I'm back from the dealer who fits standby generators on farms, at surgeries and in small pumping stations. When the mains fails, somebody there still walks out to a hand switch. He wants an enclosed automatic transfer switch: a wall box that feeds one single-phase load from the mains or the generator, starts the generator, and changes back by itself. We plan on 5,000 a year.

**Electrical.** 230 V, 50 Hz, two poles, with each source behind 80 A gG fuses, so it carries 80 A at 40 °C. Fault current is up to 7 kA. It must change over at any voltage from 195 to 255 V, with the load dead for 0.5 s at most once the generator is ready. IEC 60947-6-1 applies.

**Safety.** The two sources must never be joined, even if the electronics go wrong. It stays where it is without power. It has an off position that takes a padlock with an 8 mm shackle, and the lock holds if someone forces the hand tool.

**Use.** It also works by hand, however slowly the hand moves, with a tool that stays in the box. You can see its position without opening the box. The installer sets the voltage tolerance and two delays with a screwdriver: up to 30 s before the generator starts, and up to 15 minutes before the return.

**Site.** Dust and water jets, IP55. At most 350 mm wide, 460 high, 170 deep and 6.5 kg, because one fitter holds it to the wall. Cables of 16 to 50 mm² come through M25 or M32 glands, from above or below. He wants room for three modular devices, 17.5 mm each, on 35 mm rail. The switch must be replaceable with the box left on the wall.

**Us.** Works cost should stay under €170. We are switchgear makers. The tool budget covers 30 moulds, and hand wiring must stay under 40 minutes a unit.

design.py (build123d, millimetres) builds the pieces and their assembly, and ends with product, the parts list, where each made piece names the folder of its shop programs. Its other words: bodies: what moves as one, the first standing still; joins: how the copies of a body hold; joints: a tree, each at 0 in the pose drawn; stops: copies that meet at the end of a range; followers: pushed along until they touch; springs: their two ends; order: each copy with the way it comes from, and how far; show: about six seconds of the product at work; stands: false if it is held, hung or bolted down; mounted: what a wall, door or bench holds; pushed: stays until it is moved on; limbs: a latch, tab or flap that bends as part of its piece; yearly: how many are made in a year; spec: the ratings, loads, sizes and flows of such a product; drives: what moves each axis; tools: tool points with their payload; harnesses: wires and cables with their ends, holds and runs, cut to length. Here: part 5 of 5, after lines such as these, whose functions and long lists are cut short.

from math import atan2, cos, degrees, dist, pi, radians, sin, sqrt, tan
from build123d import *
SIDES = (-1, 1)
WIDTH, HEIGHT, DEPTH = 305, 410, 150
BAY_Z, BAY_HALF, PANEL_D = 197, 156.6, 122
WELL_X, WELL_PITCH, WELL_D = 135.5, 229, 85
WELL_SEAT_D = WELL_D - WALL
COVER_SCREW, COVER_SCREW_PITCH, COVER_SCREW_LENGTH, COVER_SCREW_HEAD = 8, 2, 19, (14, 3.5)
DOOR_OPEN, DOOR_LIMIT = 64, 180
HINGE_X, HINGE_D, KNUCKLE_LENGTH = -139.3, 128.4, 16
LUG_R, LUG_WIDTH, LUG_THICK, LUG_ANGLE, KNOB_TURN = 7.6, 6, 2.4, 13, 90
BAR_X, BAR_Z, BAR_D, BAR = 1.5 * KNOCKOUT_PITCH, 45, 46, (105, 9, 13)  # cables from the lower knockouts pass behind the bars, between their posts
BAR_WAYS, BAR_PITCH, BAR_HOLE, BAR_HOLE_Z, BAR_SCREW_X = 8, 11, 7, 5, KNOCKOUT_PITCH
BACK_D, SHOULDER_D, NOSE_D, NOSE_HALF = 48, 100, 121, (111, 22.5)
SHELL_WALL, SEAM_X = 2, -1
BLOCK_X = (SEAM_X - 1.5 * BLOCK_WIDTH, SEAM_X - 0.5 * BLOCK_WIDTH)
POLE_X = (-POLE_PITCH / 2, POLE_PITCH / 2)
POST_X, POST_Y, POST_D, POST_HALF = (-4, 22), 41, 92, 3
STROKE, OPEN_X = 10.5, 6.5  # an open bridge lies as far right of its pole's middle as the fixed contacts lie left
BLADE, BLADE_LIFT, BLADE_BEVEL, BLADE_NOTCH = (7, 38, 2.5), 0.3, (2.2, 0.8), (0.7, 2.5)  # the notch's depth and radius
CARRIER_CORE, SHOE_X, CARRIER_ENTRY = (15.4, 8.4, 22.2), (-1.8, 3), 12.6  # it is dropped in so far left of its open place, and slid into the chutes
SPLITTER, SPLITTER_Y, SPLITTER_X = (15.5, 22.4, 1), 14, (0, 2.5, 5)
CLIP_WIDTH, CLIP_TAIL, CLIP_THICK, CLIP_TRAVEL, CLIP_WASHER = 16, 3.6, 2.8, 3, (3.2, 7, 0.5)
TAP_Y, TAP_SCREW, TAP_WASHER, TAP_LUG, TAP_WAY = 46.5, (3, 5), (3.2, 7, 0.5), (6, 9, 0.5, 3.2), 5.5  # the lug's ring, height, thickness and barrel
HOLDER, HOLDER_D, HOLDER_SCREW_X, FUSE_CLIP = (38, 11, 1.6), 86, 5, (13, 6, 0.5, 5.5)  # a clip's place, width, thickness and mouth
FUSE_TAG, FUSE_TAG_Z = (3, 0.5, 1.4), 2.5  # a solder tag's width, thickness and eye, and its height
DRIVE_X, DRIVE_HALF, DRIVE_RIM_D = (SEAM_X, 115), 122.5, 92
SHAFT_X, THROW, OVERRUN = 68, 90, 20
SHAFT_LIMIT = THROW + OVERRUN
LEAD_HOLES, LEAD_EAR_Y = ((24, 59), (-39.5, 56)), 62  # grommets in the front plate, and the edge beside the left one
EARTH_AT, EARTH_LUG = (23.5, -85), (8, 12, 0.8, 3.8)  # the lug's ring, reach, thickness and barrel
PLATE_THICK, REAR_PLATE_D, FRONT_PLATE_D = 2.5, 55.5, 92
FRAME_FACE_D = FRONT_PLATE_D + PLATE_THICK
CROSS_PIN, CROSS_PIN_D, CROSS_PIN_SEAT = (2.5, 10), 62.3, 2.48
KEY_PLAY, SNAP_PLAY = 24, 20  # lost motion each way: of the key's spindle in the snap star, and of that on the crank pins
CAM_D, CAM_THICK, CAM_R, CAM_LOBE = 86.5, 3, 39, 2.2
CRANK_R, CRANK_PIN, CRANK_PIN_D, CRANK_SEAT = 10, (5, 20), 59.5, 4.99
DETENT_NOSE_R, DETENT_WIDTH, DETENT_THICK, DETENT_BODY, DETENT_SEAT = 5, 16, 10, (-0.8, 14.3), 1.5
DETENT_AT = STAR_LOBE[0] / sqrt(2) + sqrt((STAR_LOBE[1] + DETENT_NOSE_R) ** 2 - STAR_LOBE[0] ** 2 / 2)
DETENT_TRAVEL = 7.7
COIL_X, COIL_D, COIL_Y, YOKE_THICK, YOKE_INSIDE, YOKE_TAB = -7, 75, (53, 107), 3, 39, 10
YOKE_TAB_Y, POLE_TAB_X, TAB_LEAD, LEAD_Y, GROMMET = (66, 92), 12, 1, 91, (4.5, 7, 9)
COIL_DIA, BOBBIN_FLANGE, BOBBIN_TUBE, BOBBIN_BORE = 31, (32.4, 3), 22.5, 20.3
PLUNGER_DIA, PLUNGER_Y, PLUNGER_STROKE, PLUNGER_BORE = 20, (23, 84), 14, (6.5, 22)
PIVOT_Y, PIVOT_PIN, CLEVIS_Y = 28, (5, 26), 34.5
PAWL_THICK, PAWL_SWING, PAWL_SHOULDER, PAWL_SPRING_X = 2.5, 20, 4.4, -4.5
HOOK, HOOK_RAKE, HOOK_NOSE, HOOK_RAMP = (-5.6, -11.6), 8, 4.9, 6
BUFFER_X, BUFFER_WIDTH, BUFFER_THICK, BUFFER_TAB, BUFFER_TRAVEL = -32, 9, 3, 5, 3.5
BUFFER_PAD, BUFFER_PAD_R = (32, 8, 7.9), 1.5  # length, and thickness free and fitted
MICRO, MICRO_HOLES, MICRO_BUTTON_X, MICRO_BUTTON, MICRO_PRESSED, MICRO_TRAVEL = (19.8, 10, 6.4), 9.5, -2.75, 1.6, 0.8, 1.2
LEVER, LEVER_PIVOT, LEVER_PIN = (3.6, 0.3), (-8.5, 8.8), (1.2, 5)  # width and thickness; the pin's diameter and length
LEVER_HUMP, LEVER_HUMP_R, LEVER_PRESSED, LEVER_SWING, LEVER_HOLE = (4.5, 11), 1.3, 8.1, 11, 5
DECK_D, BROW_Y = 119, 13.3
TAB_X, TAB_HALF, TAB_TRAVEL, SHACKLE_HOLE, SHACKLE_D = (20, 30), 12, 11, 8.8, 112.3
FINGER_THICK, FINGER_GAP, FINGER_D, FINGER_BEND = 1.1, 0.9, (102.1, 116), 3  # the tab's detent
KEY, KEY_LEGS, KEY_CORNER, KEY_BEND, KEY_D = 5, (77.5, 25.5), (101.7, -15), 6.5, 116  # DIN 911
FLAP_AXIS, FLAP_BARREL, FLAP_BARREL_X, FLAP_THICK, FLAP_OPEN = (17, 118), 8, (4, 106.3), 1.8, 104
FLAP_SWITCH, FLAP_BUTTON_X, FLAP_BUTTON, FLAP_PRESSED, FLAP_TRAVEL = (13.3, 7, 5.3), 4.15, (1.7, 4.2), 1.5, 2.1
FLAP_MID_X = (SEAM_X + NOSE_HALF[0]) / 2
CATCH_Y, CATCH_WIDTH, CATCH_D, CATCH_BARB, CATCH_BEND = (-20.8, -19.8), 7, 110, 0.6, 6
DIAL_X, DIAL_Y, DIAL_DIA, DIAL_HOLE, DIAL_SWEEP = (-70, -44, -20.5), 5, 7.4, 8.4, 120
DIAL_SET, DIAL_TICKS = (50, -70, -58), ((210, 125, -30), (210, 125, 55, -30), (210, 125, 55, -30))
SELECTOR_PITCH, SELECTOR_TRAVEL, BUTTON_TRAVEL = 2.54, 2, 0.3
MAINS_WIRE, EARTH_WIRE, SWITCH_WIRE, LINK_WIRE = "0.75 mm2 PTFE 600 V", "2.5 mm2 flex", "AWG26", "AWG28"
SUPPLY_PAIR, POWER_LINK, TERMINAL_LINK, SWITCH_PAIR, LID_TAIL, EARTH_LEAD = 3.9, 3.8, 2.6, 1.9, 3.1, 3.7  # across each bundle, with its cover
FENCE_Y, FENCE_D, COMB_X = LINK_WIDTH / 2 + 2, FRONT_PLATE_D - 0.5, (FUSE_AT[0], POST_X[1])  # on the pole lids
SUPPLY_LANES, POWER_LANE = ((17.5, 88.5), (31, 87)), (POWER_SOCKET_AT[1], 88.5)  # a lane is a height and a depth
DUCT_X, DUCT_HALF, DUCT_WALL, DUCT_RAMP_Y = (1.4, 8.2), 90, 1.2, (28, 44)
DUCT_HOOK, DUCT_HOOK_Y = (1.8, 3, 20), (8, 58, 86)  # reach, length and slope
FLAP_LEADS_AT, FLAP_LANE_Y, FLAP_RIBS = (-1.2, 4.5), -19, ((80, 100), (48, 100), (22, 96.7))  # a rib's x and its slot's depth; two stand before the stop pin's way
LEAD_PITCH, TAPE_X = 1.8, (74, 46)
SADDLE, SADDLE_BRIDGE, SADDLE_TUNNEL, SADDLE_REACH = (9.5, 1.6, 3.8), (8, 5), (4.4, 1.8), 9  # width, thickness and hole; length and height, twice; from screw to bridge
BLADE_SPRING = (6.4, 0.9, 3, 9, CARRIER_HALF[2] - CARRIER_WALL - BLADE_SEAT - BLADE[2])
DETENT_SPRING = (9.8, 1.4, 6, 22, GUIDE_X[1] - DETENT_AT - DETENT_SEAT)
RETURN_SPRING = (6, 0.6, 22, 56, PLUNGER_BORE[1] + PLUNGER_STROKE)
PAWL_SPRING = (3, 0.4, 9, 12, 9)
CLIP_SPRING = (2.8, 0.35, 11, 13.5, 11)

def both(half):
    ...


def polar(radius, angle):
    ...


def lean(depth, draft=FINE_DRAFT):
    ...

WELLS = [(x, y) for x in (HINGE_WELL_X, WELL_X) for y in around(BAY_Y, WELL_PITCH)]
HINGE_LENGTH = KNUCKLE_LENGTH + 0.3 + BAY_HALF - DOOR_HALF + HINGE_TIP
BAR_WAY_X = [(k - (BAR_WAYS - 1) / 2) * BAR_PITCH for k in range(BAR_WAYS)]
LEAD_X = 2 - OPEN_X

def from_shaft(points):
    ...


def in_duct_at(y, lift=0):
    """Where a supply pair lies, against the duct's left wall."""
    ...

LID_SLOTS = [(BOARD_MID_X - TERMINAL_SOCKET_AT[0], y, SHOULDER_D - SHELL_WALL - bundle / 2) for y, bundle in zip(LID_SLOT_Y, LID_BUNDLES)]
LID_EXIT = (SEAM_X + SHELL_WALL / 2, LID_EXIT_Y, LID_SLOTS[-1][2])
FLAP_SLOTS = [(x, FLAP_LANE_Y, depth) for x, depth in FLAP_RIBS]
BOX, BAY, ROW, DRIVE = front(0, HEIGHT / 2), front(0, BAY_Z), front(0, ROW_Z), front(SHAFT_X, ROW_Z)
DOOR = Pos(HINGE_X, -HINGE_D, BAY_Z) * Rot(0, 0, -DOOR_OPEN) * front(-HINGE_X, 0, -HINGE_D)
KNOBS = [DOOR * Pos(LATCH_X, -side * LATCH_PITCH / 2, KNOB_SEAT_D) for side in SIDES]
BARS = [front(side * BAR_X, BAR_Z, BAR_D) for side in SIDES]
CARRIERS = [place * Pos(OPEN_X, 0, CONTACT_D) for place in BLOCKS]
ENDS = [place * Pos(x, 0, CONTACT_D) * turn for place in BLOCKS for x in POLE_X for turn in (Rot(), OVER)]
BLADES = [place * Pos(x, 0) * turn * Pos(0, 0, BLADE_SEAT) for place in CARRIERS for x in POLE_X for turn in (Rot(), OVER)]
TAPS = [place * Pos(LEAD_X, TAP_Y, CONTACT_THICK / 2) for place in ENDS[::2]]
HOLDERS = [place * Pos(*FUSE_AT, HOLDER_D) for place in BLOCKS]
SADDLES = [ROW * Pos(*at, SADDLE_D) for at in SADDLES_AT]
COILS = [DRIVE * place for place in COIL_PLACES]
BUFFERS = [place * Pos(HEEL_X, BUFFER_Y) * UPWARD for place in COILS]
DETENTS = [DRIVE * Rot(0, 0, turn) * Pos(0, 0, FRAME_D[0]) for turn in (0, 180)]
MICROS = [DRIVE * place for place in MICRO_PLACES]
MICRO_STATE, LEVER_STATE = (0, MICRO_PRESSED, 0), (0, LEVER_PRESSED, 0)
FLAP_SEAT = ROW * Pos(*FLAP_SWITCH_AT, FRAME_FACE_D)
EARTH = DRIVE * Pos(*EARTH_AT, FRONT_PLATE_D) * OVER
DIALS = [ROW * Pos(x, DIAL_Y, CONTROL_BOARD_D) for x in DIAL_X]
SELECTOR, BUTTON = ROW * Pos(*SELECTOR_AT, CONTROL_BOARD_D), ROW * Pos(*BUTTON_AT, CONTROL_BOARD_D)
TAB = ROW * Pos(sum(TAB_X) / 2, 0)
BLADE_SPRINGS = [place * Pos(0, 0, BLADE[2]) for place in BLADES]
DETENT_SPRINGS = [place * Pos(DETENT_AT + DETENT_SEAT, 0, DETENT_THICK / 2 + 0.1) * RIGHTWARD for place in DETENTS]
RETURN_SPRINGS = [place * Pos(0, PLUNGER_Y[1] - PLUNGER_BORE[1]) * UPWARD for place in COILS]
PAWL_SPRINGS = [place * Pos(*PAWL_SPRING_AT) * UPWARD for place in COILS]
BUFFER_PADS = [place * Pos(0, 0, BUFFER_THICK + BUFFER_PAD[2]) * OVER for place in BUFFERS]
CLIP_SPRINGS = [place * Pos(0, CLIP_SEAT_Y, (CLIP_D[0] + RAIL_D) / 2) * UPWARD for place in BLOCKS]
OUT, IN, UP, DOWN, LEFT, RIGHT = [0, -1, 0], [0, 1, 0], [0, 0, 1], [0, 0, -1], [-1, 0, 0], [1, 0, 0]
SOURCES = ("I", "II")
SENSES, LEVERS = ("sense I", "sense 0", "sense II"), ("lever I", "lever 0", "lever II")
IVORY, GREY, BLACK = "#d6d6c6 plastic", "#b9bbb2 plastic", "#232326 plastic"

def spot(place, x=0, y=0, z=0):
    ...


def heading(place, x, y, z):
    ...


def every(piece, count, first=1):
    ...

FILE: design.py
def made(material, finish, *names, **more):
    return {name: {"folder": name.lower().replace(" ", "_"), "material": material, "finish": finish, **more} for name in names}


def unit(name, material, **parts):
    return {part.replace("_", " "): {"bought": name, "material": material, "finish": finish, "grams": grams} for part, (finish, grams) in parts.items()}


def joint(name, kind, on, at, axis, span, **more):
    return {"name": name, "type": kind, "on": on, "moves": name, "at": at, "axis": axis, "range": list(span), **more}


def sprung(piece, places, sizes, ends):
    return [{"copy": f"{piece}-{n}", "from": [a, spot(place)], "to": [b, spot(place, z=sizes[-1])]} for n, (place, (a, b)) in enumerate(zip(places, ends), 1)]


def put(what, way=None, travel=60, **more):
    return {"put": [what] if isinstance(what, str) else what, **({"from": way, "travel": travel} if way else {}), **more}


def group(name, *steps):
    return {"group": name, "steps": list(steps)}


def block_steps(n):
    first, plates = 4 * n - 3, len(SPLITTER_X)
    ends = range(first, first + 4)
    return [
        group(f"carrier {n}", put(f"Contact carrier-{n}"),
              *[put(f"Bridge blade-{k}", path=[heading(BLADES[k - 1], 0, 0, 4), [0, 0, 40]]) for k in ends],
              put(every("Blade spring", 4, first), UP, 20)),
        *[group(f"terminal {k}", put(f"Fixed contact-{k}"), put(f"Terminal cage-{k}", UP if k % 2 else DOWN, 20), put(f"Terminal screw-{k}", OUT, 25),
                *[put(f"Tap {part}-{(k + 1) // 2}", OUT, 15) for part in ("lug", "washer", "screw") if k % 2]) for k in ends],
        *[group(f"chute {k}", put(f"Chute cheek-{2 * k - 1}"), put(every("Arc splitter", plates, plates * (k - 1) + 1), OUT if k % 2 else IN, 10),
                put(f"Chute cheek-{2 * k}", OUT if k % 2 else IN, 10)) for k in ends],
        group(f"block {n}", put(f"Pole shell-{n}"), *[put(f"@chute {k}", OUT) for k in ends], put(f"@carrier {n}", path=[[-CARRIER_ENTRY, 0, 0], [0, -60, 0]]),
              *[put(f"@terminal {k}", OUT) for k in ends], put(f"Pole lid-{n}", OUT),
              put(f"Fuse holder-{n}", OUT, 15), put(every("Holder screw", 2, 2 * n - 1), OUT, 15), put(f"Fuse-{n}", OUT, 15),
              put(f"Clip spring-{n}", IN, 15), put(f"Rail clip-{n}", IN, 15), put(f"Clip washer-{n}", IN, 15), put(f"Clip screw-{n}", IN, 20)),
    ]


def solenoid_steps(n, outward, inward):
    return [
        group(f"winding {n}", put(f"Bobbin-{n}"), put(f"Coil-{n}", in_place="wound"), put(f"Coil wrap-{n}", in_place="wound"), put(f"Core stop-{n}", outward, 20), put(f"Residual shim-{n}", inward)),
        group(f"armature {n}", put(f"Plunger-{n}"), put(f"Pawl spring-{n}", inward, 25), put(f"Pawl-{n}", inward, 20), put(f"Pawl pin-{n}", IN, 30), put(f"Return spring-{n}", outward, 30)),
        group(f"solenoid {n}", put(f"Yoke-{n}"), put(f"Lead grommet-{n}", LEFT, 10), put(f"@winding {n}", inward), put(f"Core screw-{n}", outward, 15), put(f"Pole plate-{n}", inward, 15),
              put(f"Buffer pad-{n}", inward, 15), put(f"@armature {n}", inward)),
    ]


def hook_lift(turn):
    """The plunger's travel while its hook holds a crank pin and the shaft has turned so far."""
    across, up = polar(CRANK_R, turn - THROW / 2)
    return round(up - HOOK[1] + lean(across + HOOK[0], HOOK_RAKE) - (CRANK_PIN[0] / 2 + 0.1) / cos(radians(HOOK_RAKE)), 2)


def pulse(start, end):
    """One stroke of a solenoid: its pawl takes up a crank pin and draws both stars past dead centre, the detents finish the throw, and the plunger returns."""
    coil, way = ("coil I", 1) if end > start else ("coil II", -1)
    moves = [{coil: hook_lift(turn), "shaft": start + way * turn, "snap star": -way * min(turn, SNAP_PLAY)} for turn in (0, SNAP_PLAY, 40, 70)]
    moves.append({coil: PLUNGER_STROKE, "shaft": end, "snap star": 0})
    return [{"move": move, "seconds": 0.09, "steady": True} for move in moves] + [{"move": {coil: 0}, "seconds": 0.35}]


POWER_PARTS = [copy for piece in ("Transformer", "Coil relay", "Rectifier", "Varistor") for copy in every(piece, 2)] + every("Tab terminal", 8)
TERMINAL_PARTS = ["Control header-1", "Status header-1", "Generator relay-1", "Status relay-1"]


# Wiring

# The nets of each plug from pin 1 on; VCC is the 5 V that the reserve backs, and ARMED the return of the coils' relays and couplers
POWER_CORES = ("+5V", "GND", "+5V", "GND", "SENSE_I", "SENSE_II", "PULL_I", "PULL_II", "AT_I", "AT_0", "AT_II", "ARMED")
TERMINAL_CORES = ("VCC", "GND", "GEN_START", "GEN_STOP", "READY", "INHIBIT", "TEST", "RETURN")
FLAP_CORES = ("ARMED", "GND")
SWITCH_CORES = (("AT_I", "GND", "AT_0", "GND"), ("AT_II", "GND"))
# Brown, blue and green-yellow are kept for the mains; other signals are grey
COLOURS = {"+5V": "red", "VCC": "red", "GND": "black", "ARMED": "orange", "AT_I": "white", "AT_II": "violet"}
AMPS = {"+5V": 0.05, "VCC": 0.1, "GND": 0.1, "ARMED": 0.1, "PULL_I": 0.02, "PULL_II": 0.02}
SIGNAL_AMPS, SUPPLY_AMPS = 0.001, 0.03
TAB_KEY = "brown, blue, red and black go to the tabs marked L, N, + and -, and each lead is cut to the length for its tab"
TAPES_AT = [(x, sum(y for _, y in LEAD_HOLES) / 2, FRAME_FACE_D + SWITCH_PAIR / 2) for x in TAPE_X]


def led(*points):
    """Where the fitter leads a run."""
    return [spot(ROW, *point) for point in points]


def straight(holds, *names):
    """A run without slack from hold to hold."""
    lengths = [round(dist(holds[a]["at"], holds[b]["at"]), 1) for a, b in zip(names, names[1:])]
    return [names[0], *[step for steps in zip(lengths, names[1:]) for step in steps]]


def socket(board, number, **more):
    return {"board": f"{board} board-1", "ref": f"J{number}", **more}


def tab_end(number):
    """A fully insulated receptacle, DIN 46247; it is crimped on when its lead has been threaded and sleeved."""
    return socket("Power", number, by="spade 2.8", keyed=TAB_KEY, fitted_in_place=True)


def tap_end(n):
    return {"on": f"Fixed contact-{2 * n - 1}", "drawn": f"Tap lug-{n}", "by": "ring M3", "at": spot(TAPS[n - 1], 0, POST_Y - TAP_Y, TAP_LUG[1]), "out": OUT, "after": f"Tap lug-{n}"}


def tag_end(n, side, out):
    return {"on": f"Fuse holder-{n}", "by": "solder", "at": spot(HOLDERS[n - 1], side * (HOLDER[0] / 2 - 1), 0, FUSE_TAG_Z + 1), "out": out, "after": f"Holder screw-{2 * n}"}


def switch_end(n):
    place = MICROS[n - 1]
    return {"on": f"Microswitch-{n}", "by": "lead", "at": spot(place), "out": heading(place, 0, -1, 0), "row": heading(place, 1, 0, 0), "pitch": LEAD_PITCH}


def held(by, at, along, **more):
    return {"by": by, "at": spot(ROW, *at), "along": along, **more}


def in_comb(n, comb, lane):
    return held(f"Pole lid-{n}", (BLOCK_X[n - 1] + COMB_X[comb], *lane), RIGHT)


def in_duct(y):
    return held("Lead duct-1", in_duct_at(y), UP)


def signals(nets, size, start, end, first=1):
    """Pin for pin from one end to the other, where they begin at the pin first."""
    return [[net, f"{start}.{k + 1}", f"{end}.{k + first}", f"{size} {COLOURS.get(net, 'grey')}", AMPS.get(net, SIGNAL_AMPS)] for k, net in enumerate(nets)]


def fuse_lead(n, source):
    """The only length of line ahead of the fuse; it is sleeved, and touches nothing but plastic."""
    x = BLOCK_X[n - 1] + POLE_X[0] + LEAD_X
    return {
        "name": f"Fuse lead {source}", "after": f"Holder screw-{2 * n}",
        "ends": {"tap": tap_end(2 * n - 1), "fuse": tag_end(n, -1, UP)},
        "runs": [{"via": ["tap", 22, *led((x - 1, POST_Y, 85), (x - 4, POST_Y - 4, 89)), "fuse"], "cover": "sleeve"}],
        "wires": [[f"LINE_{source}", "tap.1", "fuse.1", f"{MAINS_WIRE} brown", SUPPLY_AMPS]],
    }


def coil_leads(n, source):
    """They are anchored under the wrap, and sleeved through the yoke's grommet."""
    way, first = -SIDES[n - 1], 4 * n - 1
    return {
        "name": f"Coil {source}", "after": "Buffer plate-2",
        "ends": {"coil": {"on": f"Coil-{n}", "by": "lead", "at": spot(COILS[n - 1], -COIL_DIA / 2, LEAD_Y), "out": LEFT, "row": UP, "pitch": LEAD_PITCH}, "plus": tab_end(first), "minus": tab_end(first + 1)},
        "holds": {"fork": {"at": spot(ROW, 26, way * 101, 78), "along": UP}},
        "runs": [{"via": ["coil", 25.5, *led((36, way * LEAD_Y, COIL_D)), "fork"], "cover": "sleeve"},
                 ["fork", 36, *led((22, way * 114, 80), (11, way * 116, 82)), "plus"], ["fork", 22, *led((28, way * 112, 82)), "minus"]],
        "wires": [[f"MAINS_PLUS_{source}", "coil.1", "plus.1", f"{MAINS_WIRE} red"], [f"MAINS_MINUS_{source}", "coil.2", "minus.1", f"{MAINS_WIRE} black"]],
    }


def supply_pair(n, source):
    """From the fuse and the neutral's tap, in one sleeve through the duct, to that source's end of the power board."""
    way, first = -SIDES[n - 1], 4 * n - 3
    holds = {"comb": in_comb(n, 1, SUPPLY_LANES[n - 1]), "hook": in_duct(way * DUCT_HOOK_Y[1]), "last hook": in_duct(way * DUCT_HOOK_Y[2])}
    if source == "I":  # along the fence, and over the other pair
        holds.update({"comb 2": in_comb(2, 0, SUPPLY_LANES[0]), "comb 3": in_comb(2, 1, SUPPLY_LANES[0])})
        out, line, neutral = DOWN, [17], [39, *led((-73, 40, 86), (-67, 34, 86), (-68, 23, 86))]
        trunk = [*straight(holds, "comb", "comb 2", "comb 3"), 47.5, *led((2, 21, 88), (4.5, 30, 88))]
    else:  # down, and behind the links
        holds.update({"link 1": in_duct(DUCT_HOOK_Y[0]), "link 2": in_duct(-DUCT_HOOK_Y[0])})
        out, line, neutral = RIGHT, [9.2], [26, *led((-19, 40, 86), (-14, 34, 88))]
        trunk = ["comb", 32.5, *led((2.5, 27, 84), (4.5, 19, 79)), *straight(holds, "link 1", "link 2"), 51.2, *led(*[in_duct_at(-y, 0.5) for y in DUCT_RAMP_Y])]
    return {
        "name": f"Supply {source}", "after": "Block screw-2",
        "ends": {"fuse": tag_end(n, 1, out), "tap": tap_end(2 * n), "L": tab_end(first), "N": tab_end(first + 1)},
        "holds": holds,
        "runs": [["fuse", *line, "comb"], ["tap", *neutral, "comb"], {"via": [*trunk, *straight(holds, "hook", "last hook")], "cover": "sleeve"},
                 ["last hook", 28.5, *led((5, way * 104, 82)), "L"], ["last hook", 32, *led((7, way * 100, 82), (12, way * 107, 82)), "N"]],
        "wires": [[f"MAINS_L_{source}", "fuse.1", "L.1", f"{MAINS_WIRE} brown", SUPPLY_AMPS], [f"MAINS_N_{source}", "tap.1", "N.1", f"{MAINS_WIRE} blue", SUPPLY_AMPS]],
    }


def power_link():
    """It crosses over the duct; below the fence lies the loop that lets the controller be plugged in before it is set down."""
    loop = led((-25, -25, 85), (-40, -22, 85), (-35, -15, 86), (-25, -15, 90))
    return {
        "name": "Power link", "after": "Block screw-2",
        "ends": {"power": socket("Power", 11), "control": socket("Control", 1)},
        "holds": {"comb": in_comb(2, 1, POWER_LANE)},
        "runs": [{"via": ["power", 39, *led((12, POWER_LANE[0], 84)), "comb", 72, *loop, "control"], "cover": "grey braid"}],
        "wires": signals(POWER_CORES, LINK_WIRE, "power", "control"),
    }


def position_leads():
    """Those of the far switch cross between two grommets on the front plate's face, clear of all that moves; no lead crosses the links."""
    holds = {f"tape {k}": held("tape", at, LEFT, on="Front plate-1") for k, at in enumerate(TAPES_AT, 1)}
    right, left = [(x, y, FRONT_PLATE_D) for x, y in from_shaft(LEAD_HOLES)]
    return [{
        "name": "Positions I and 0", "after": "Lead grommet-4",
        "ends": {"at I": switch_end(1), "at 0": switch_end(2), "plug": socket("Power", 9, after="@front frame", fitted_in_place=True)},
        "holds": holds,
        "runs": [["at I", 50, *led((102, 51, 88), (97, 58, 86), right), *straight(holds, *holds), 68, *led(left, (21, 51, 84), (16, 42, 76)), "plug"], ["at 0", 36, *led((14, 37, 84)), "plug"]],
        "wires": signals(SWITCH_CORES[0][:2], SWITCH_WIRE, "at I", "plug") + signals(SWITCH_CORES[0][2:], SWITCH_WIRE, "at 0", "plug", 3),
    }, {
        "name": "Position II", "after": "Lead grommet-4",
        "ends": {"at II": switch_end(3), "plug": socket("Power", 10, after="@front frame")},
        "runs": [["at II", 36, *led((15, -40, 84)), "plug"]],
        "wires": signals(SWITCH_CORES[1], SWITCH_WIRE, "at II", "plug"),
    }]


def lid_harness():
    """The terminal board and the flap's switch are wired in the loose lid; the earthed front plate then parts their wires from the mains."""
    holds = {**{f"rib {k}": held("Drive lid-1", at, DOWN) for k, at in enumerate(LID_SLOTS, 1)}, **{f"nose {k}": held("Drive lid-1", at, LEFT) for k, at in enumerate(FLAP_SLOTS, 1)},
             "wall": held("Drive lid-1", LID_EXIT, LEFT)}
    loop = led((-20, -30, 95), (-45, -30, 91), (-56, -23, 88), (-52, -15, 91))
    return {
        "name": "Lid", "after": "Terminal board screw-2",
        "ends": {"terminal": socket("Terminal", 3), "control": socket("Control", 2),
                 "flap": {"on": "Flap switch-1", "by": "lead", "at": spot(FLAP_SEAT, -FLAP_SWITCH[0] / 2, *FLAP_LEADS_AT), "out": LEFT, "row": OUT, "pitch": LEAD_PITCH}},
        "holds": holds,
        "runs": [["terminal", 17, *straight(holds, "rib 1", "rib 2", "rib 3"), 15.5, "wall"], {"via": ["wall", 85, *loop, "control"], "cover": "grey braid"},
                 ["flap", 12.2, *straight(holds, "nose 1", "nose 2"), 26.5, "nose 3", 13.5, "rib 3"]],
        "wires": signals(TERMINAL_CORES, LINK_WIRE, "terminal", "control") + signals(FLAP_CORES, SWITCH_WIRE, "flap", "control", len(TERMINAL_CORES) + 1),
    }


def earth_lead():
    """From its stud through the case's right wall, which grips it, and before the lower rail's spare end to the right bar's last way."""
    ends = {"frame": {"on": "Earth screw-1", "drawn": "Earth lug-1", "by": "ring M4", "at": spot(EARTH, EARTH_LUG[1], 0, EARTH_LUG[3] / 2), "out": RIGHT, "after": "Earth lug-1"},
            "bar": {"on": "Terminal bar-2", "by": "ferrule", "at": spot(BARS[1], BAR_WAY_X[-1], BAR[1] / 2, BAR_HOLE_Z - (BAR_HOLE - EARTH_LEAD) / 2), "out": UP}}
    holds = {"wall": held("Drive case-1", (DRIVE_X[1] - SHELL_WALL / 2, EARTH_AT[1], DRIVE_RIM_D - EARTH_LUG[3] / 2), RIGHT, after="@front frame"),
             **{f"tie {n}": {"tie": f"Tie saddle-{n}", "at": spot(place, 0, -SADDLE_REACH, SADDLE_BRIDGE[1] + EARTH_LEAD / 2), "along": DOWN} for n, place in enumerate(SADDLES, 1)}}
    return {
        "name": "Earth", "after": "Drive screw-1", "ends": ends, "holds": holds,
        "runs": [[*straight(ends | holds, "frame", "wall"), 58, "tie 1", 67, "tie 2", 33, "bar"]],
        "wires": [["PE", "frame.1", "bar.1", f"{EARTH_WIRE} green-yellow"]],
    }


product = {
    "name": "Enclosed automatic transfer switch, 2 poles, 80 A",
    "yearly": 5000,
    "pieces": {
        **made("PC V0", IVORY, "Base", threads=[{"male": False, "d": COVER_SCREW, "pitch": COVER_SCREW_PITCH, "from": [x, y, WELL_SEAT_D], "to": [x, y, WELL_D - COVER_SCREW_LENGTH - 2]} for x, y in WELLS]),
        **made("PC V0", IVORY, "Cover", "Socket cap"),
        **made("PC", "smoked translucent #3c3c4a plastic", "Door"),
        **made("PA6", IVORY, "Latch knob"),
        **made("PA6-GF30", "#77756a plastic", "Cover screw", threads=[{"male": True, "d": COVER_SCREW, "pitch": COVER_SCREW_PITCH, "from": [0, 0, -2], "to": [0, 0, -COVER_SCREW_LENGTH]}]),
        **made("TPE", IVORY, "Wall cap"),
        **made("stainless steel 304", "stainless steel", "Hinge pin"),
        **made("foam", "black rubber", "Base gasket", "Door gasket"),
        **made("PP V0", GREY, "Long blank", "Short blank"),
        **made("PC", "#c9cac2 plastic", "Type label"),
        **made("PC", "#1c2230 plastic", "Fascia", "Position plate"),
        **made("galvanised steel DX51D", "zinc steel", "Rail"),
        **made("brass C360", "brass", "Terminal bar"),
        **made("PA6-GF30 V0", "#3a3a3e plastic", "Pole shell", "Pole lid", "Terminal blank"),
        **made("PA6-GF30 V0", "#d8d2c0 plastic", "Contact carrier", "Detent guide"),
        **made("PA6 V0", "#d8d2c0 plastic", "Chute cheek", "Lead duct"),
        **made("copper ETP", "silver", "Fixed contact", "Bridge blade"),
        **made("copper ETP", "dark grey plastic", "Line bridging bar", "Neutral bridging bar"),
        **made("steel DC01", "zinc steel", "Terminal cage", "Arc splitter", "Rear plate", "Front plate", "Long link", "Short link", "Yoke", "Pole plate"),
        **made("steel C45", "blackened steel", "Cam", "Buffer plate", "Lock fork"),
        **made("case-hardening steel 16MnCr5", "blackened steel", "Pawl"),
        **made("rubber NBR", "black rubber", "Buffer pad"),
        **made("TPU", "black rubber", "Stop buffer"),
        **made("brass C260", "brass", "Residual shim"),
        **made("alloy steel 42CrMo4", "chrome", "Main shaft"),  # the bar is bought quenched and tempered
        **made("bolt steel 23MnB4", "chrome", "Key spindle"),
        **made("alloy steel 42CrMo4", "blackened steel", "Star wheel"),
        **made("sintered steel", "blackened steel", "Snap star", "Detent slider"),
        **made("free-cutting steel 11SMnPb30", "zinc steel", "Pillar", "Plunger", "Core stop"),
        **made("cold-heading steel C10C", "steel", "Follower pin", set=True),
        **made("PA6-GF30 V0", "#e0b020 plastic", "Rail clip"),
        **made("PC-ABS V0", BLACK, "Drive case", "Drive lid", "Controller housing", "Dial"),
        **made("PBT-GF30 V0", "white plastic", "Bobbin"),
        **made("copper winding", "copper", "Coil"),
        **made("insulation winding", "#d8b840 plastic", "Coil wrap"),
        **made("PA6-GF30", GREY, "Padlock tab"),
        **made("PC", "clear", "Mode flap", "Light pipe"),
        **made("FR4", "green plastic", "Power board", "Control board", "Terminal board"),
        **made("spring steel", "steel", "Blade spring", "Detent spring", "Return spring", "Pawl spring", "Clip spring"),
        **{name: {"bought": size} for name, size in {
            "Stop pin": "ISO2338 5x8", "Bar screw": "ISO7045 M5x12", "Earth screw": "ISO7045 M4x10", "Earth nut": "ISO10511 M4",
            "Knob clip": "DIN6799 9", "Link clip": "DIN6799 10", "Clip washer": "ISO7089 M3", "Terminal screw": "ISO4026 M8x20", "Screw seal": "ORING 8x1.5",
            "Flap pin": "ISO2338 2x12", "Friction ring": "ORING 2x1", "Tap screw": "ISO7045 M3x5", "Tap washer": "DIN137 M3", "Holder screw": "TAPPING 2.2x6", "Drive screw": "TAPPING 4.2x13",
            # These four and the nose screws have a nylon locking patch, DIN 267-28
            "Frame screw": "ISO7045 M4x10", "Core screw": "ISO7045 M4x8", "Guide screw": "ISO7045 M2.5x5", "Microswitch screw": "ISO7045 M2x10",
            "Rail screw": "TAPPING 4.2x13", "Bar fixing screw": "TAPPING 3.5x25", "Block screw": "TAPPING 2.9x22", "Lid screw": "TAPPING 2.9x13", "Clip screw": "TAPPING 2.2x9.5",
            "Power board screw": "TAPPING 2.9x8", "Fork screw": "TAPPING 2.2x9.5", "Control board screw": "TAPPING 2.2x8", "Terminal board screw": "TAPPING 2.2x6",
            "Duct screw": "TAPPING 2.9x9.5", "Saddle screw": "TAPPING 3.5x9.5",
        }.items()},
        "Nose screw": {"bought": "ISO4762 M2.5x25", "finish": "nickel"},
        **unit("hardened dowel pin ISO 8734, 5 x 20", "bearing steel 100Cr6", Crank_pin=("steel", 3)),
        **unit("hardened dowel pin ISO 8734, 5 x 26", "bearing steel 100Cr6", Pawl_pin=("steel", 4)),
        **unit("hardened dowel pin ISO 8734, 2.5 x 10", "bearing steel 100Cr6", Cross_pin=("steel", 0.4)),
        **unit("knurled compression limiter for M4, 6 x 2.5", "steel", Frame_sleeve=("zinc steel", 0.3)),
        **unit("crimp ring terminal 3 - 1, angled 90 degrees", "copper", Tap_lug=("silver", 0.4)),
        **unit("board tab 2.8 x 0.8, DIN 46244, 300 V 8 A", "brass", Tab_terminal=("silver", 0.13)),
        **unit("screw-on cable tie mount 9.5 x 18, for ties to 3.6", "PA6", Tie_saddle=("white plastic", 0.4)),
        **unit("crimp ring terminal DIN 46234, 4 - 2.5", "copper", Earth_lug=("silver", 0.8)),
        **unit("hexagon key DIN 911, 5 mm, 80 x 28", "steel", Hex_key=("nickel", 17)),
        **unit("flanged plain bush 6 x 8 x 3", "sintered bronze", Rear_bush=("bronze", 1)),
        **unit("flanged plain bush 15 x 17 x 4", "sintered bronze", Front_bush=("bronze", 3)),
        **unit("push-in cable grommet for a 7 mm hole", "rubber", Lead_grommet=("black rubber", 0.2)),
        **unit("ceramic fuse 6.3 x 32, 500 V, 5 A slow, breaks 10 kA", "ceramic", Fuse=("white plastic", 3)),
        **unit("open fuse holder 6.3 x 32 with solder tags, 500 V 16 A", "PBT", Fuse_holder=("black plastic", 3)),
        **unit("thermally protected disc varistor 14 mm, 300 V a.c., 6 kA", "epoxy", Varistor=("blue plastic", 4)),
        **unit("double-layer capacitor 1 F, 5.5 V, 0.5 ohms", "epoxy", Reserve_capacitor=("#20508a plastic", 2.8)),
        **unit("subminiature microswitch with simulated roller lever and leads, 30 V 0.1 A", "PBT", Microswitch=("black plastic", 2.4), Microswitch_button=("red plastic", 0.1), Microswitch_lever=("stainless steel", 0.2)),
        **unit("sealed long-stroke microswitch 13.3 x 5.3 with leads, 24 V 1 A", "PBT", Flap_switch=("black plastic", 0.7), Flap_switch_button=("white plastic", 0.02)),
        **unit("trimmer potentiometer 10 mm, 10 k 0.15 W", "PBT", Trimmer=("black plastic", 0.6), Trimmer_rotor=("white plastic", 0.1)),
        **unit("DIP switch, two ways, 24 V 25 mA", "PBT", Selector=("#5a1a18 plastic", 0.5), Selector_slide=("white plastic", 0.02)),
        **unit("tactile switch 6 x 6 x 7, 12 V 50 mA", "PBT", Push_switch=("black plastic", 0.3), Push_switch_stem=("black plastic", 0.04)),
        **unit("terminal header with its screw plug, six ways at 3.5, 160 V 8 A", "PA6", Control_header=("green plastic", 6)),
        **unit("terminal header with its screw plug, two ways at 5.08, 250 V 8 A", "PA6", Status_header=("green plastic", 2.5)),
        **unit("potted switch-mode transformer on EI30 pins, 85 to 305 V a.c. to 18 V d.c., 3 W, short-circuit proof", "epoxy", Transformer=("blue plastic", 30)),

        **unit("latching signal relay, two 4.5 V coils, 30 V 2 A", "PBT", Generator_relay=("white plastic", 2)),
        **unit("slim relay, 5 V coil, 250 V 3 A", "PBT", Status_relay=("black plastic", 3)),
        **unit("power relay, 12 V coil, 250 V 16 A, 80 A inrush", "PBT", Coil_relay=("#d87a20 plastic", 14)),
        **unit("bridge rectifier GBL, 800 V 4 A, 150 A surge", "epoxy", Rectifier=("black plastic", 2)),
    },
    "bodies": {
        "frame": ["Base-1"],
        "door": ["Door-1", *every("Hinge pin", 2)],
        **{f"latch {n}": [f"Latch knob-{n}", f"Knob clip-{n}"] for n in (1, 2)},
        "flap": ["Mode flap-1"],
        "key": ["Hex key-1"],
        "padlock": ["Padlock tab-1", "Lock fork-1", *every("Fork screw", 2)],
        "shaft": ["Main shaft-1", "Cam-1", "Stop pin-1", "Stop buffer-1", "Star wheel-1", "Link clip-1", *every("Crank pin", 4)],
        "snap star": ["Snap star-1"],
        "spindle": ["Key spindle-1", "Cross pin-1"],
        "source I": ["Contact carrier-1", "Long link-1", "Follower pin-1"],
        "source II": ["Contact carrier-2", "Short link-1", "Follower pin-2"],
        **{f"blade {n}": [f"Bridge blade-{n}"] for n in range(1, 9)},
        **{f"coil {source}": [f"Plunger-{n}", f"Pawl pin-{n}"] for n, source in enumerate(SOURCES, 1)},
        **{f"pawl {source}": [f"Pawl-{n}"] for n, source in enumerate(SOURCES, 1)},
        **{f"buffer {source}": [f"Buffer plate-{n}"] for n, source in enumerate(SOURCES, 1)},
        **{f"detent {n}": [f"Detent slider-{n}"] for n in (1, 2)},
        **{f"rail clip {n}": [f"Rail clip-{n}"] for n in (1, 2)},
        **{name: [f"Microswitch button-{n}"] for n, name in enumerate(SENSES, 1)},
        **{name: [f"Microswitch lever-{n}"] for n, name in enumerate(LEVERS, 1)},
        "sense flap": ["Flap switch button-1"],
        **{f"dial {n}": [f"Dial-{n}", f"Trimmer rotor-{n}"] for n in (1, 2, 3)},
        **{f"selector {n}": [f"Selector slide-{n}"] for n in (1, 2)},
        "button": ["Push switch stem-1"],
    },
    "joins": [
        *[[copy, "Cover-1", "glue"] for copy in ("Base gasket-1", "Door gasket-1", "Type label-1", *every("Socket cap", 2))],
        *[[copy, "Cover-1", "snap"] for copy in ("Long blank-1", "Short blank-1")],
        *[[copy, "Door-1", "press"] for copy in every("Hinge pin", 2)],
        *[[copy, "Base-1", "press"] for copy in every("Wall cap", 4)],
        *[[copy, "Drive lid-1", "press"] for copy in every("Flap pin", 2)],
        *[[copy, "Controller housing-1", "glue"] for copy in every("Light pipe", 4)],
        *[[copy, "Star wheel-1", "press"] for copy in every("Crank pin", 4)],
        *[[copy, "Cam-1", "press"] for copy in ("Main shaft-1", "Stop pin-1")],
        *[[f"Pawl pin-{n}", f"Plunger-{n}", "press"] for n in (1, 2)],
        *[[f"Lead grommet-{n}", plate, "snap"] for n, plate in enumerate(("Yoke-1", "Yoke-2", "Front plate-1", "Front plate-1"), 1)],
        *[[copy, "Drive case-1", "press"] for copy in every("Frame sleeve", 4)],
        *[[f"Arc splitter-{k + 1}", cheek, "press"] for k in range(len(ENDS) * len(SPLITTER_X)) for cheek in every("Chute cheek", 2, 2 * (k // len(SPLITTER_X)) + 1)],
        *[[copy, "Pole shell-1", "glue"] for copy in every("Terminal blank", 2)],
        *[[f"Fuse-{n}", f"Fuse holder-{n}", "snap"] for n in (1, 2)],
        *[[f"{winding}-{n}", f"Bobbin-{n}", "glue"] for winding in ("Coil", "Coil wrap") for n in (1, 2)],  # wound on and impregnated
        *[[f"Buffer pad-{n}", f"Pole plate-{n}", "glue"] for n in (1, 2)],
        ["Rear bush-1", "Rear plate-1", "press"], ["Front bush-1", "Front plate-1", "press"], ["Cross pin-1", "Key spindle-1", "press"], ["Stop buffer-1", "Stop pin-1", "press"],
        ["Follower pin-1", "Long link-1", "stake"], ["Follower pin-2", "Short link-1", "stake"],
        ["Fascia-1", "Controller housing-1", "glue"], ["Position plate-1", "Drive lid-1", "glue"],
        *[[copy, "Power board-1", "solder"] for copy in POWER_PARTS],
        *[[copy, "Terminal board-1", "solder"] for copy in TERMINAL_PARTS],
        *[[copy, "Control board-1", "solder"] for copy in ("Selector-1", "Push switch-1", "Reserve capacitor-1", *every("Trimmer", 3))],
    ],
    "joints": [
        joint("door", "hinge", "frame", [HINGE_X, -HINGE_D, BAY_Z], DOWN, (-DOOR_OPEN, DOOR_LIMIT - DOOR_OPEN), holds_by="hand"),
        # The gasket presses the lugs on their ledges, whose friction keeps a latch shut
        *[joint(f"latch {n}", "hinge", "door", spot(place), heading(place, 0, 0, -1), (0, KNOB_TURN), after={"door": -DOOR_OPEN}) for n, place in enumerate(KNOBS, 1)],
        joint("flap", "hinge", "frame", spot(ROW, FLAP_MID_X, *FLAP_AXIS), LEFT, (0, FLAP_OPEN), after={"catch": CATCH_BEND}, holds_by=["Friction ring-1", "Mode flap-1"]),
        joint("key", "slide", "frame", spot(ROW, *KEY_CORNER, KEY_D), OUT, (0, 30), after={"flap": FLAP_OPEN}, comes_out=True),
        # The tab comes out only at 0, and then blocks the shaft
        joint("padlock", "slide", "frame", spot(TAB, z=DECK_D), OUT, (0, TAB_TRAVEL), after={"flap": FLAP_OPEN, "finger": FINGER_BEND}, holds_by=["Padlock tab-1", "Drive lid-1"]),
        # A throw clockwise closes source I, anticlockwise source II; the overrun beyond is the buffers' way
        joint("shaft", "hinge", "frame", spot(DRIVE, z=CAM_D), IN, both(SHAFT_LIMIT), holds_by=["Detent slider-1", "Star wheel-1"]),
        joint("snap star", "hinge", "shaft", spot(DRIVE, z=CROSS_PIN_D), IN, both(SNAP_PLAY)),
        joint("spindle", "hinge", "snap star", spot(DRIVE, z=CROSS_PIN_D), IN, both(KEY_PLAY)),
        *[joint(f"source {source}", "slide", "frame", spot(place), LEFT, (0, STROKE)) for source, place in zip(SOURCES, CARRIERS)],
        *[joint(f"blade {k + 1}", "slide", f"source {SOURCES[k // 4]}", spot(place), heading(place, 0, 0, 1), (0, 2 * BLADE_LIFT)) for k, place in enumerate(BLADES)],
        *[joint(f"coil {source}", "slide", "frame", spot(place, y=COIL_Y[0]), heading(place, 0, 1, 0), (0, PLUNGER_STROKE)) for source, place in zip(SOURCES, COILS)],
        *[joint(f"pawl {source}", "hinge", f"coil {source}", spot(place, y=PIVOT_Y), heading(place, 0, 0, -1), (0, PAWL_SWING)) for source, place in zip(SOURCES, COILS)],
        *[joint(f"buffer {source}", "slide", "frame", spot(place), heading(place, 0, 0, 1), (0, BUFFER_TRAVEL)) for source, place in zip(SOURCES, BUFFERS)],
        *[joint(f"detent {n}", "slide", "frame", spot(place, DETENT_AT, 0, DETENT_THICK / 2), heading(place, 1, 0, 0), (0, DETENT_TRAVEL)) for n, place in enumerate(DETENTS, 1)],
        *[joint(f"rail clip {n}", "slide", "frame", spot(place), DOWN, (0, CLIP_TRAVEL)) for n, place in enumerate(CLIP_SPRINGS, 1)],
        *[joint(name, "slide", "frame", spot(place, MICRO_BUTTON_X, MICRO[1]), heading(place, 0, -1, 0), (-state, MICRO_TRAVEL - state)) for name, place, state in zip(SENSES, MICROS, MICRO_STATE)],
        *[joint(name, "hinge", "frame", spot(place, *LEVER_PIVOT), heading(place, 0, 0, -1), (-state, LEVER_SWING - state)) for name, place, state in zip(LEVERS, MICROS, LEVER_STATE)],
        joint("sense flap", "slide", "frame", spot(FLAP_SEAT, FLAP_BUTTON_X, 0, FLAP_SWITCH[1]), IN, (-FLAP_PRESSED, FLAP_TRAVEL - FLAP_PRESSED)),
        *[joint(f"dial {n}", "hinge", "frame", spot(place), OUT, (-DIAL_SWEEP - turn, DIAL_SWEEP - turn), holds_by=[f"Trimmer rotor-{n}", f"Trimmer-{n}"]) for n, (place, turn) in enumerate(zip(DIALS, DIAL_SET), 1)],
        *[joint(f"selector {n}", "slide", "frame", spot(SELECTOR), DOWN, (0, SELECTOR_TRAVEL), holds_by=[f"Selector slide-{n}", "Selector-1"]) for n in (1, 2)],
        joint("button", "slide", "frame", spot(BUTTON), IN, (0, BUTTON_TRAVEL)),
    ],
    "limbs": [
        {"name": "catch", "of": "Mode flap-1", "box": [[FLAP_MID_X - CATCH_WIDTH, CATCH_Y[0] - 1.5, CATCH_D - 1], [FLAP_MID_X + CATCH_WIDTH, CATCH_Y[1] + 1, DECK_D]],
         "at": spot(ROW, FLAP_MID_X, sum(CATCH_Y) / 2, DECK_D), "axis": RIGHT, "range": [0, CATCH_BEND]},
        {"name": "finger", "of": "Padlock tab-1", "box": [[-TAB_HALF, TAB_HALF - FINGER_THICK - FINGER_GAP / 2, FINGER_D[0] - FINGER_GAP / 2], [TAB_HALF, TAB_HALF + 1, FINGER_D[1] - 0.1]],
         "at": spot(TAB, 0, TAB_HALF - FINGER_THICK / 2, FINGER_D[1]), "axis": LEFT, "range": [0, FINGER_BEND]},
    ],
    "stops": [
        *[{"joint": "door", "at": end - DOOR_OPEN, "between": ["Door-1", "Cover-1"]} for end in (0, DOOR_LIMIT)],
        *[{"joint": "shaft", "at": side * SHAFT_LIMIT, "between": ["Stop buffer-1", "Front plate-1"]} for side in SIDES],
        *[{"joint": "snap star", "at": side * SNAP_PLAY, "between": ["Snap star-1", "Crank pin-1"]} for side in SIDES],
        *[{"joint": "spindle", "at": side * KEY_PLAY, "between": ["Cross pin-1", "Snap star-1"]} for side in SIDES],
        *[{"joint": f"rail clip {n}", "at": end, "between": [f"Rail clip-{n}", f"Pole shell-{n}"]} for n in (1, 2) for end in (0, CLIP_TRAVEL)],
        *[{"joint": f"coil {source}", "at": PLUNGER_STROKE, "between": [f"Plunger-{n}", f"Residual shim-{n}"]} for n, source in enumerate(SOURCES, 1)],
        *[{"joint": f"coil {source}", "at": 0, "between": [f"Pawl pin-{n}", "Rear plate-1"]} for n, source in enumerate(SOURCES, 1)],
        *[{"joint": f"buffer {source}", "at": end, "between": [f"Buffer plate-{n}", "Rear plate-1"]} for n, source in enumerate(SOURCES, 1) for end in (0, BUFFER_TRAVEL)],
        {"joint": "padlock", "at": 0, "between": ["Lock fork-1", "Front bush-1"]},
        {"joint": "padlock", "at": TAB_TRAVEL, "between": ["Lock fork-1", "Drive lid-1"]},
    ],
    "followers": [
        *[{"joint": f"pawl {source}", "between": [f"Pawl-{n}", *every("Crank pin", 4)], "toward": -1} for n, source in enumerate(SOURCES, 1)],
        *[{"joint": f"buffer {source}", "between": [f"Buffer plate-{n}", f"Pawl-{n}"], "toward": -1} for n, source in enumerate(SOURCES, 1)],
        *[{"joint": f"source {source}", "between": [f"Follower pin-{n}", "Cam-1"], "pushed": True} for n, source in enumerate(SOURCES, 1)],
        *[{"joint": f"blade {k + 1}", "between": [f"Bridge blade-{k + 1}", *every("Fixed contact", 2, k - k % 2 + 1)], "toward": -1} for k in range(8)],
        *[{"joint": f"detent {n}", "between": [f"Detent slider-{n}", "Star wheel-1", "Snap star-1"], "toward": -1} for n in (1, 2)],
        *[{"joint": name, "between": [f"Microswitch lever-{n}", "Cam-1"], "toward": -1} for n, name in enumerate(LEVERS, 1)],
        *[{"joint": name, "between": [f"Microswitch button-{n}", f"Microswitch lever-{n}"], "toward": -1} for n, name in enumerate(SENSES, 1)],
        {"joint": "sense flap", "between": ["Flap switch button-1", "Mode flap-1"], "toward": -1},
    ],
    "springs": [
        *sprung("Blade spring", BLADE_SPRINGS, BLADE_SPRING, [(f"blade {k + 1}", f"source {SOURCES[k // 4]}") for k in range(8)]),
        *sprung("Detent spring", DETENT_SPRINGS, DETENT_SPRING, [(f"detent {n}", "frame") for n in (1, 2)]),
        *sprung("Return spring", RETURN_SPRINGS, RETURN_SPRING, [(f"coil {source}", "frame") for source in SOURCES]),
        *sprung("Pawl spring", PAWL_SPRINGS, PAWL_SPRING, [(f"pawl {source}", f"coil {source}") for source in SOURCES]),
        *sprung("Buffer pad", BUFFER_PADS, BUFFER_PAD, [("frame", f"buffer {source}") for source in SOURCES]),
        *sprung("Clip spring", CLIP_SPRINGS, CLIP_SPRING, [("frame", f"rail clip {n}") for n in (1, 2)]),
    ],
    # 800 turns of 0.475 wire, 6.6 ohms, 28 A rectified at 230 V: the pull with the gap open, and near the seat.
    # Both hold for a pulse only, and the speed is the mean of a stroke
    "drives": [{"joint": f"coil {source}", "by": [f"Coil-{n}", f"Plunger-{n}"], "rated": 275, "peak": 445, "speed": 750, "brake": False} for n, source in enumerate(SOURCES, 1)],
    # Power: sources I and II, 230 V 80 A each, come to the upper cages (line left, neutral right); the load leaves by the second block's lower ones.
    # Control: 230 V, 4 VA and pulses of 28 A for 30 ms from each source. A fuse lead joins the upper line contact to the 5 A fuse on its block,
    # and a supply pair of 0.75 mm2 joins that fuse and the neutral contact to two tabs at the source's end of the power board.
    # Earth: a green and yellow 2.5 mm2 lead joins the drive's frame, and so the shaft and the nose screws that a hand can touch, to the right terminal bar; the left bar is for neutrals.
    # Coils: each is fed by the source that it switches toward, through its relay, two thyristors back to back (16 A, 800 V, 160 A surge), its rectifier and its two leads of 0.75 mm2.
    # The thyristors end a pulse at a zero of the mains, and the relay then opens without current; if both fail shut, the fuse opens before the coil overheats.
    # Logic: 12 V 0.1 A, regulated, from either transformer, and 5 V from that. With both sources dead, the reserve capacitor feeds the
    # microcontroller through the failure delay and then latches the generator's relay; while it is still charging, the bulk capacitor latches that relay at once.
    # Three position switches, 5 V 1 mA, plug into the power board; the power link's twelve wires join that to the control board with its dials, selectors, button and lamps.
    # The lid's harness joins the control board to the terminal board by eight wires, and by two leads the return of the coils' relays and couplers, 50 mA,
    # through the flap's switch, so that an open flap or a pulled plug stops both coils.
    # The installer wires the cages, and the terminal board's two screw plugs: three inputs, the generator's contact (30 V 2 A) and the status contact (250 V 0.5 A).
    "harnesses": [
        *[leads(n, source) for leads in (fuse_lead, coil_leads, supply_pair) for n, source in enumerate(SOURCES, 1)],
        power_link(), *position_leads(), lid_harness(), earth_lead(),
    ],
    # Both stars, the sliders, spindle, pawls, crank pins and cam tracks get lithium grease with MoS2, and the blades contact grease.
    # Coil leads, supply pairs (II under I) and the power link are plugged in before the rotor goes in, and the switches through the front frame's windows.
    # The lid goes on ready wired, and the controller takes its two plugs before it is set down.
    "order": [
        *block_steps(1), *block_steps(2),
        *solenoid_steps(1, UP, DOWN), *solenoid_steps(2, DOWN, UP),
        group("long link", put("Long link-1"), put("Follower pin-1", OUT, 10)),
        group("short link", put("Short link-1"), put("Follower pin-2", OUT, 10)),
        group("star", put("Star wheel-1"), put(every("Crank pin", 4), OUT, 15), put("Snap star-1", IN, 15)),
        group("rotor", put("Main shaft-1"), put("Cam-1", IN), put("Stop pin-1", OUT, 15), put("Stop buffer-1", OUT, 15), put("@long link", IN), put("@short link", IN), put("Link clip-1", LEFT, 20),
              put("Key spindle-1", OUT, 70), put("Cross pin-1", LEFT, 15)),
        group("flap", put("Mode flap-1"), put("Friction ring-1", LEFT, 10), put("Friction ring-2", RIGHT, 10)),
        group("rear frame", put("Rear plate-1"), put("Rear bush-1", OUT, 10), put(every("Detent slider", 2), OUT, 15), put(every("Detent spring", 2), OUT, 15),
              put(every("Detent guide", 2), OUT, 15), put(every("Guide screw", 4), OUT, 15)),
        group("front frame", put("Front plate-1"), put("Front bush-1", IN, 10), *[put([f"Microswitch-{n}", f"Microswitch button-{n}", f"Microswitch lever-{n}"], IN, 15) for n in (1, 2, 3)], put(every("Microswitch screw", 6), IN, 15),
              put(every("Lead grommet", 2, 3), OUT, 10), put("Earth screw-1", OUT, 15), put("Earth lug-1", IN, 15), put("Earth nut-1", IN, 15)),
        group("power board", put("Power board-1"), put(POWER_PARTS, OUT, 15)),
        group("terminal board", put("Terminal board-1"), put(TERMINAL_PARTS, IN, 15)),
        group("lock", put("Padlock tab-1"), put("Lock fork-1", IN, 10), put(every("Fork screw", 2), IN, 15)),
        group("lid", put("Drive lid-1"), put("Position plate-1", OUT, 10), put(["Flap switch-1", "Flap switch button-1"], IN, 20),
              put("@terminal board", IN, 20), put(every("Terminal board screw", 2), IN, 20)),
        group("control board", put("Control board-1"), put("Reserve capacitor-1", IN, 15), *[put([f"Trimmer-{n}", f"Trimmer rotor-{n}"], OUT, 10) for n in (1, 2, 3)],
              put(["Selector-1", *every("Selector slide", 2)], OUT, 10), put(["Push switch-1", "Push switch stem-1"], OUT, 10), put(every("Dial", 3), OUT, 10)),
        group("controller", put("Controller housing-1"), put(every("Light pipe", 4), IN), put("@control board", IN), put(every("Control board screw", 4), IN), put("Fascia-1", OUT, 10)),
        group("switch", put("Drive case-1"), put(every("Frame sleeve", 4), OUT), put("@rear frame", OUT), put(every("Pillar", 4), OUT), put(every("Frame screw", 4), IN, 20),
              put("@power board", OUT), put(every("Power board screw", 2), OUT), put("Lead duct-1", OUT), put(every("Duct screw", 2), OUT),
              put("@star", OUT), put("@solenoid 2", OUT), put("@solenoid 1", OUT), put(every("Buffer plate", 2), OUT),
              put("@block 2", LEFT, 20), put("@block 1", LEFT, 20), put(every("Block screw", 2), OUT), put("@rotor", OUT), put("@front frame", OUT),
              put(every("Frame screw", 4, 5) + every("Block screw", 2, 3), OUT), put("@lock", path=[[0, -1.5, 0], [-25, 0, 0], [0, -30, 0]]),
              put("@lid", OUT), put(every("Lid screw", 4) + every("Nose screw", 2), OUT), put("Hex key-1", OUT, 15),
              put("@flap", OUT, 25, turn={"at": spot(ROW, FLAP_MID_X, -NOSE_HALF[1], DECK_D), "axis": RIGHT, "angle": 4.5}), put("Flap pin-1", LEFT, 15), put("Flap pin-2", RIGHT, 15),
              put("@controller", OUT), put(every("Block screw", 4, 5), OUT), put("Line bridging bar-1", DOWN, 30), put("Neutral bridging bar-1", DOWN, 30),
              put(every("Terminal blank", 2), DOWN, 30), put("Rail-1", LEFT, 280)),
        group("door", put("Door-1"), put(every("Latch knob", 2), heading(DOOR, 0, 0, 1), 30), put(every("Knob clip", 2), heading(DOOR, 0, 0, -1), 20)),
        group("cover", put("Cover-1"), put(every("Socket cap", 2), IN), put("Base gasket-1", IN, 20), put("Door gasket-1", OUT), put("Type label-1", OUT),
              put("Long blank-1", OUT), put("Short blank-1", OUT)),
        put("Base-1"), put(every("Wall cap", 4), OUT, 90), put(every("Terminal bar", 2), OUT, 90), put(every("Bar fixing screw", 4), OUT, 90), put(every("Bar screw", 2 * BAR_WAYS), OUT, 90),
        put(every("Tie saddle", 2), OUT, 90), put(every("Saddle screw", 2), OUT, 90),
        put("Rail-2", OUT), put("@switch", OUT), put(every("Rail screw", 4) + ["Drive screw-1"], OUT, 90), put("@cover", OUT, 70), put(every("Screw seal", 4), OUT), put(every("Cover screw", 4), OUT),
        put("@door", OUT), *[put(f"Hinge pin-{n}", path=[[0, 0, -side * (HINGE_LENGTH + 3)], heading(DOOR, 5, 0, 0), [14, 0, 0]]) for n, side in enumerate(SIDES, 1)],
    ],
    "show": [
        *[move for step in ((0, THROW), (THROW, 0), (0, -THROW), (-THROW, 0)) for move in pulse(*step)],
        {"move": {"catch": CATCH_BEND}, "seconds": 0.05}, {"move": {"flap": FLAP_OPEN}, "seconds": 0.5},
        {"move": {"finger": FINGER_BEND}, "seconds": 0.05}, {"move": {"padlock": TAB_TRAVEL}, "seconds": 0.4}, {"move": {"padlock": 0}, "seconds": 0.3}, {"move": {"finger": 0}, "seconds": 0.05},
        {"move": {"flap": 0}, "seconds": 0.4}, {"move": {"catch": 0}, "seconds": 0.05},
        {"move": {"door": -DOOR_OPEN}, "seconds": 1}, {"move": {"latch 1": KNOB_TURN, "latch 2": KNOB_TURN}, "seconds": 0.6},
    ],
    "stands": False,
    "mounted": ["Base-1"],
    "spec": {
        "grams": 5500,
        "volts": 230, "amps": 80, "hz": 50, "ka": 7, "bil_kv": 6, "watts_lost": 10, "cooling": "AN", "ip": 55,
        "size": [WIDTH, None, HEIGHT],
        "swap": {"pull": OUT, "grip": "Drive lid-1", "release": "rail clip 1", "live": False, "tools": True},  # cover, cables, earth lead and the drive's screw come off first; with both clips drawn it is tilted and lifted
        "loads": [{"joint": "shaft", "newton_metres": 3.5}],  # a hand on the key, estimated
        "mates": [["Rail-2", "DIN rail"], ["Rail-1", "DIN rail"], ["Pole shell-1", "DIN foot"], ["Pole shell-2", "DIN foot"]],
    },
}
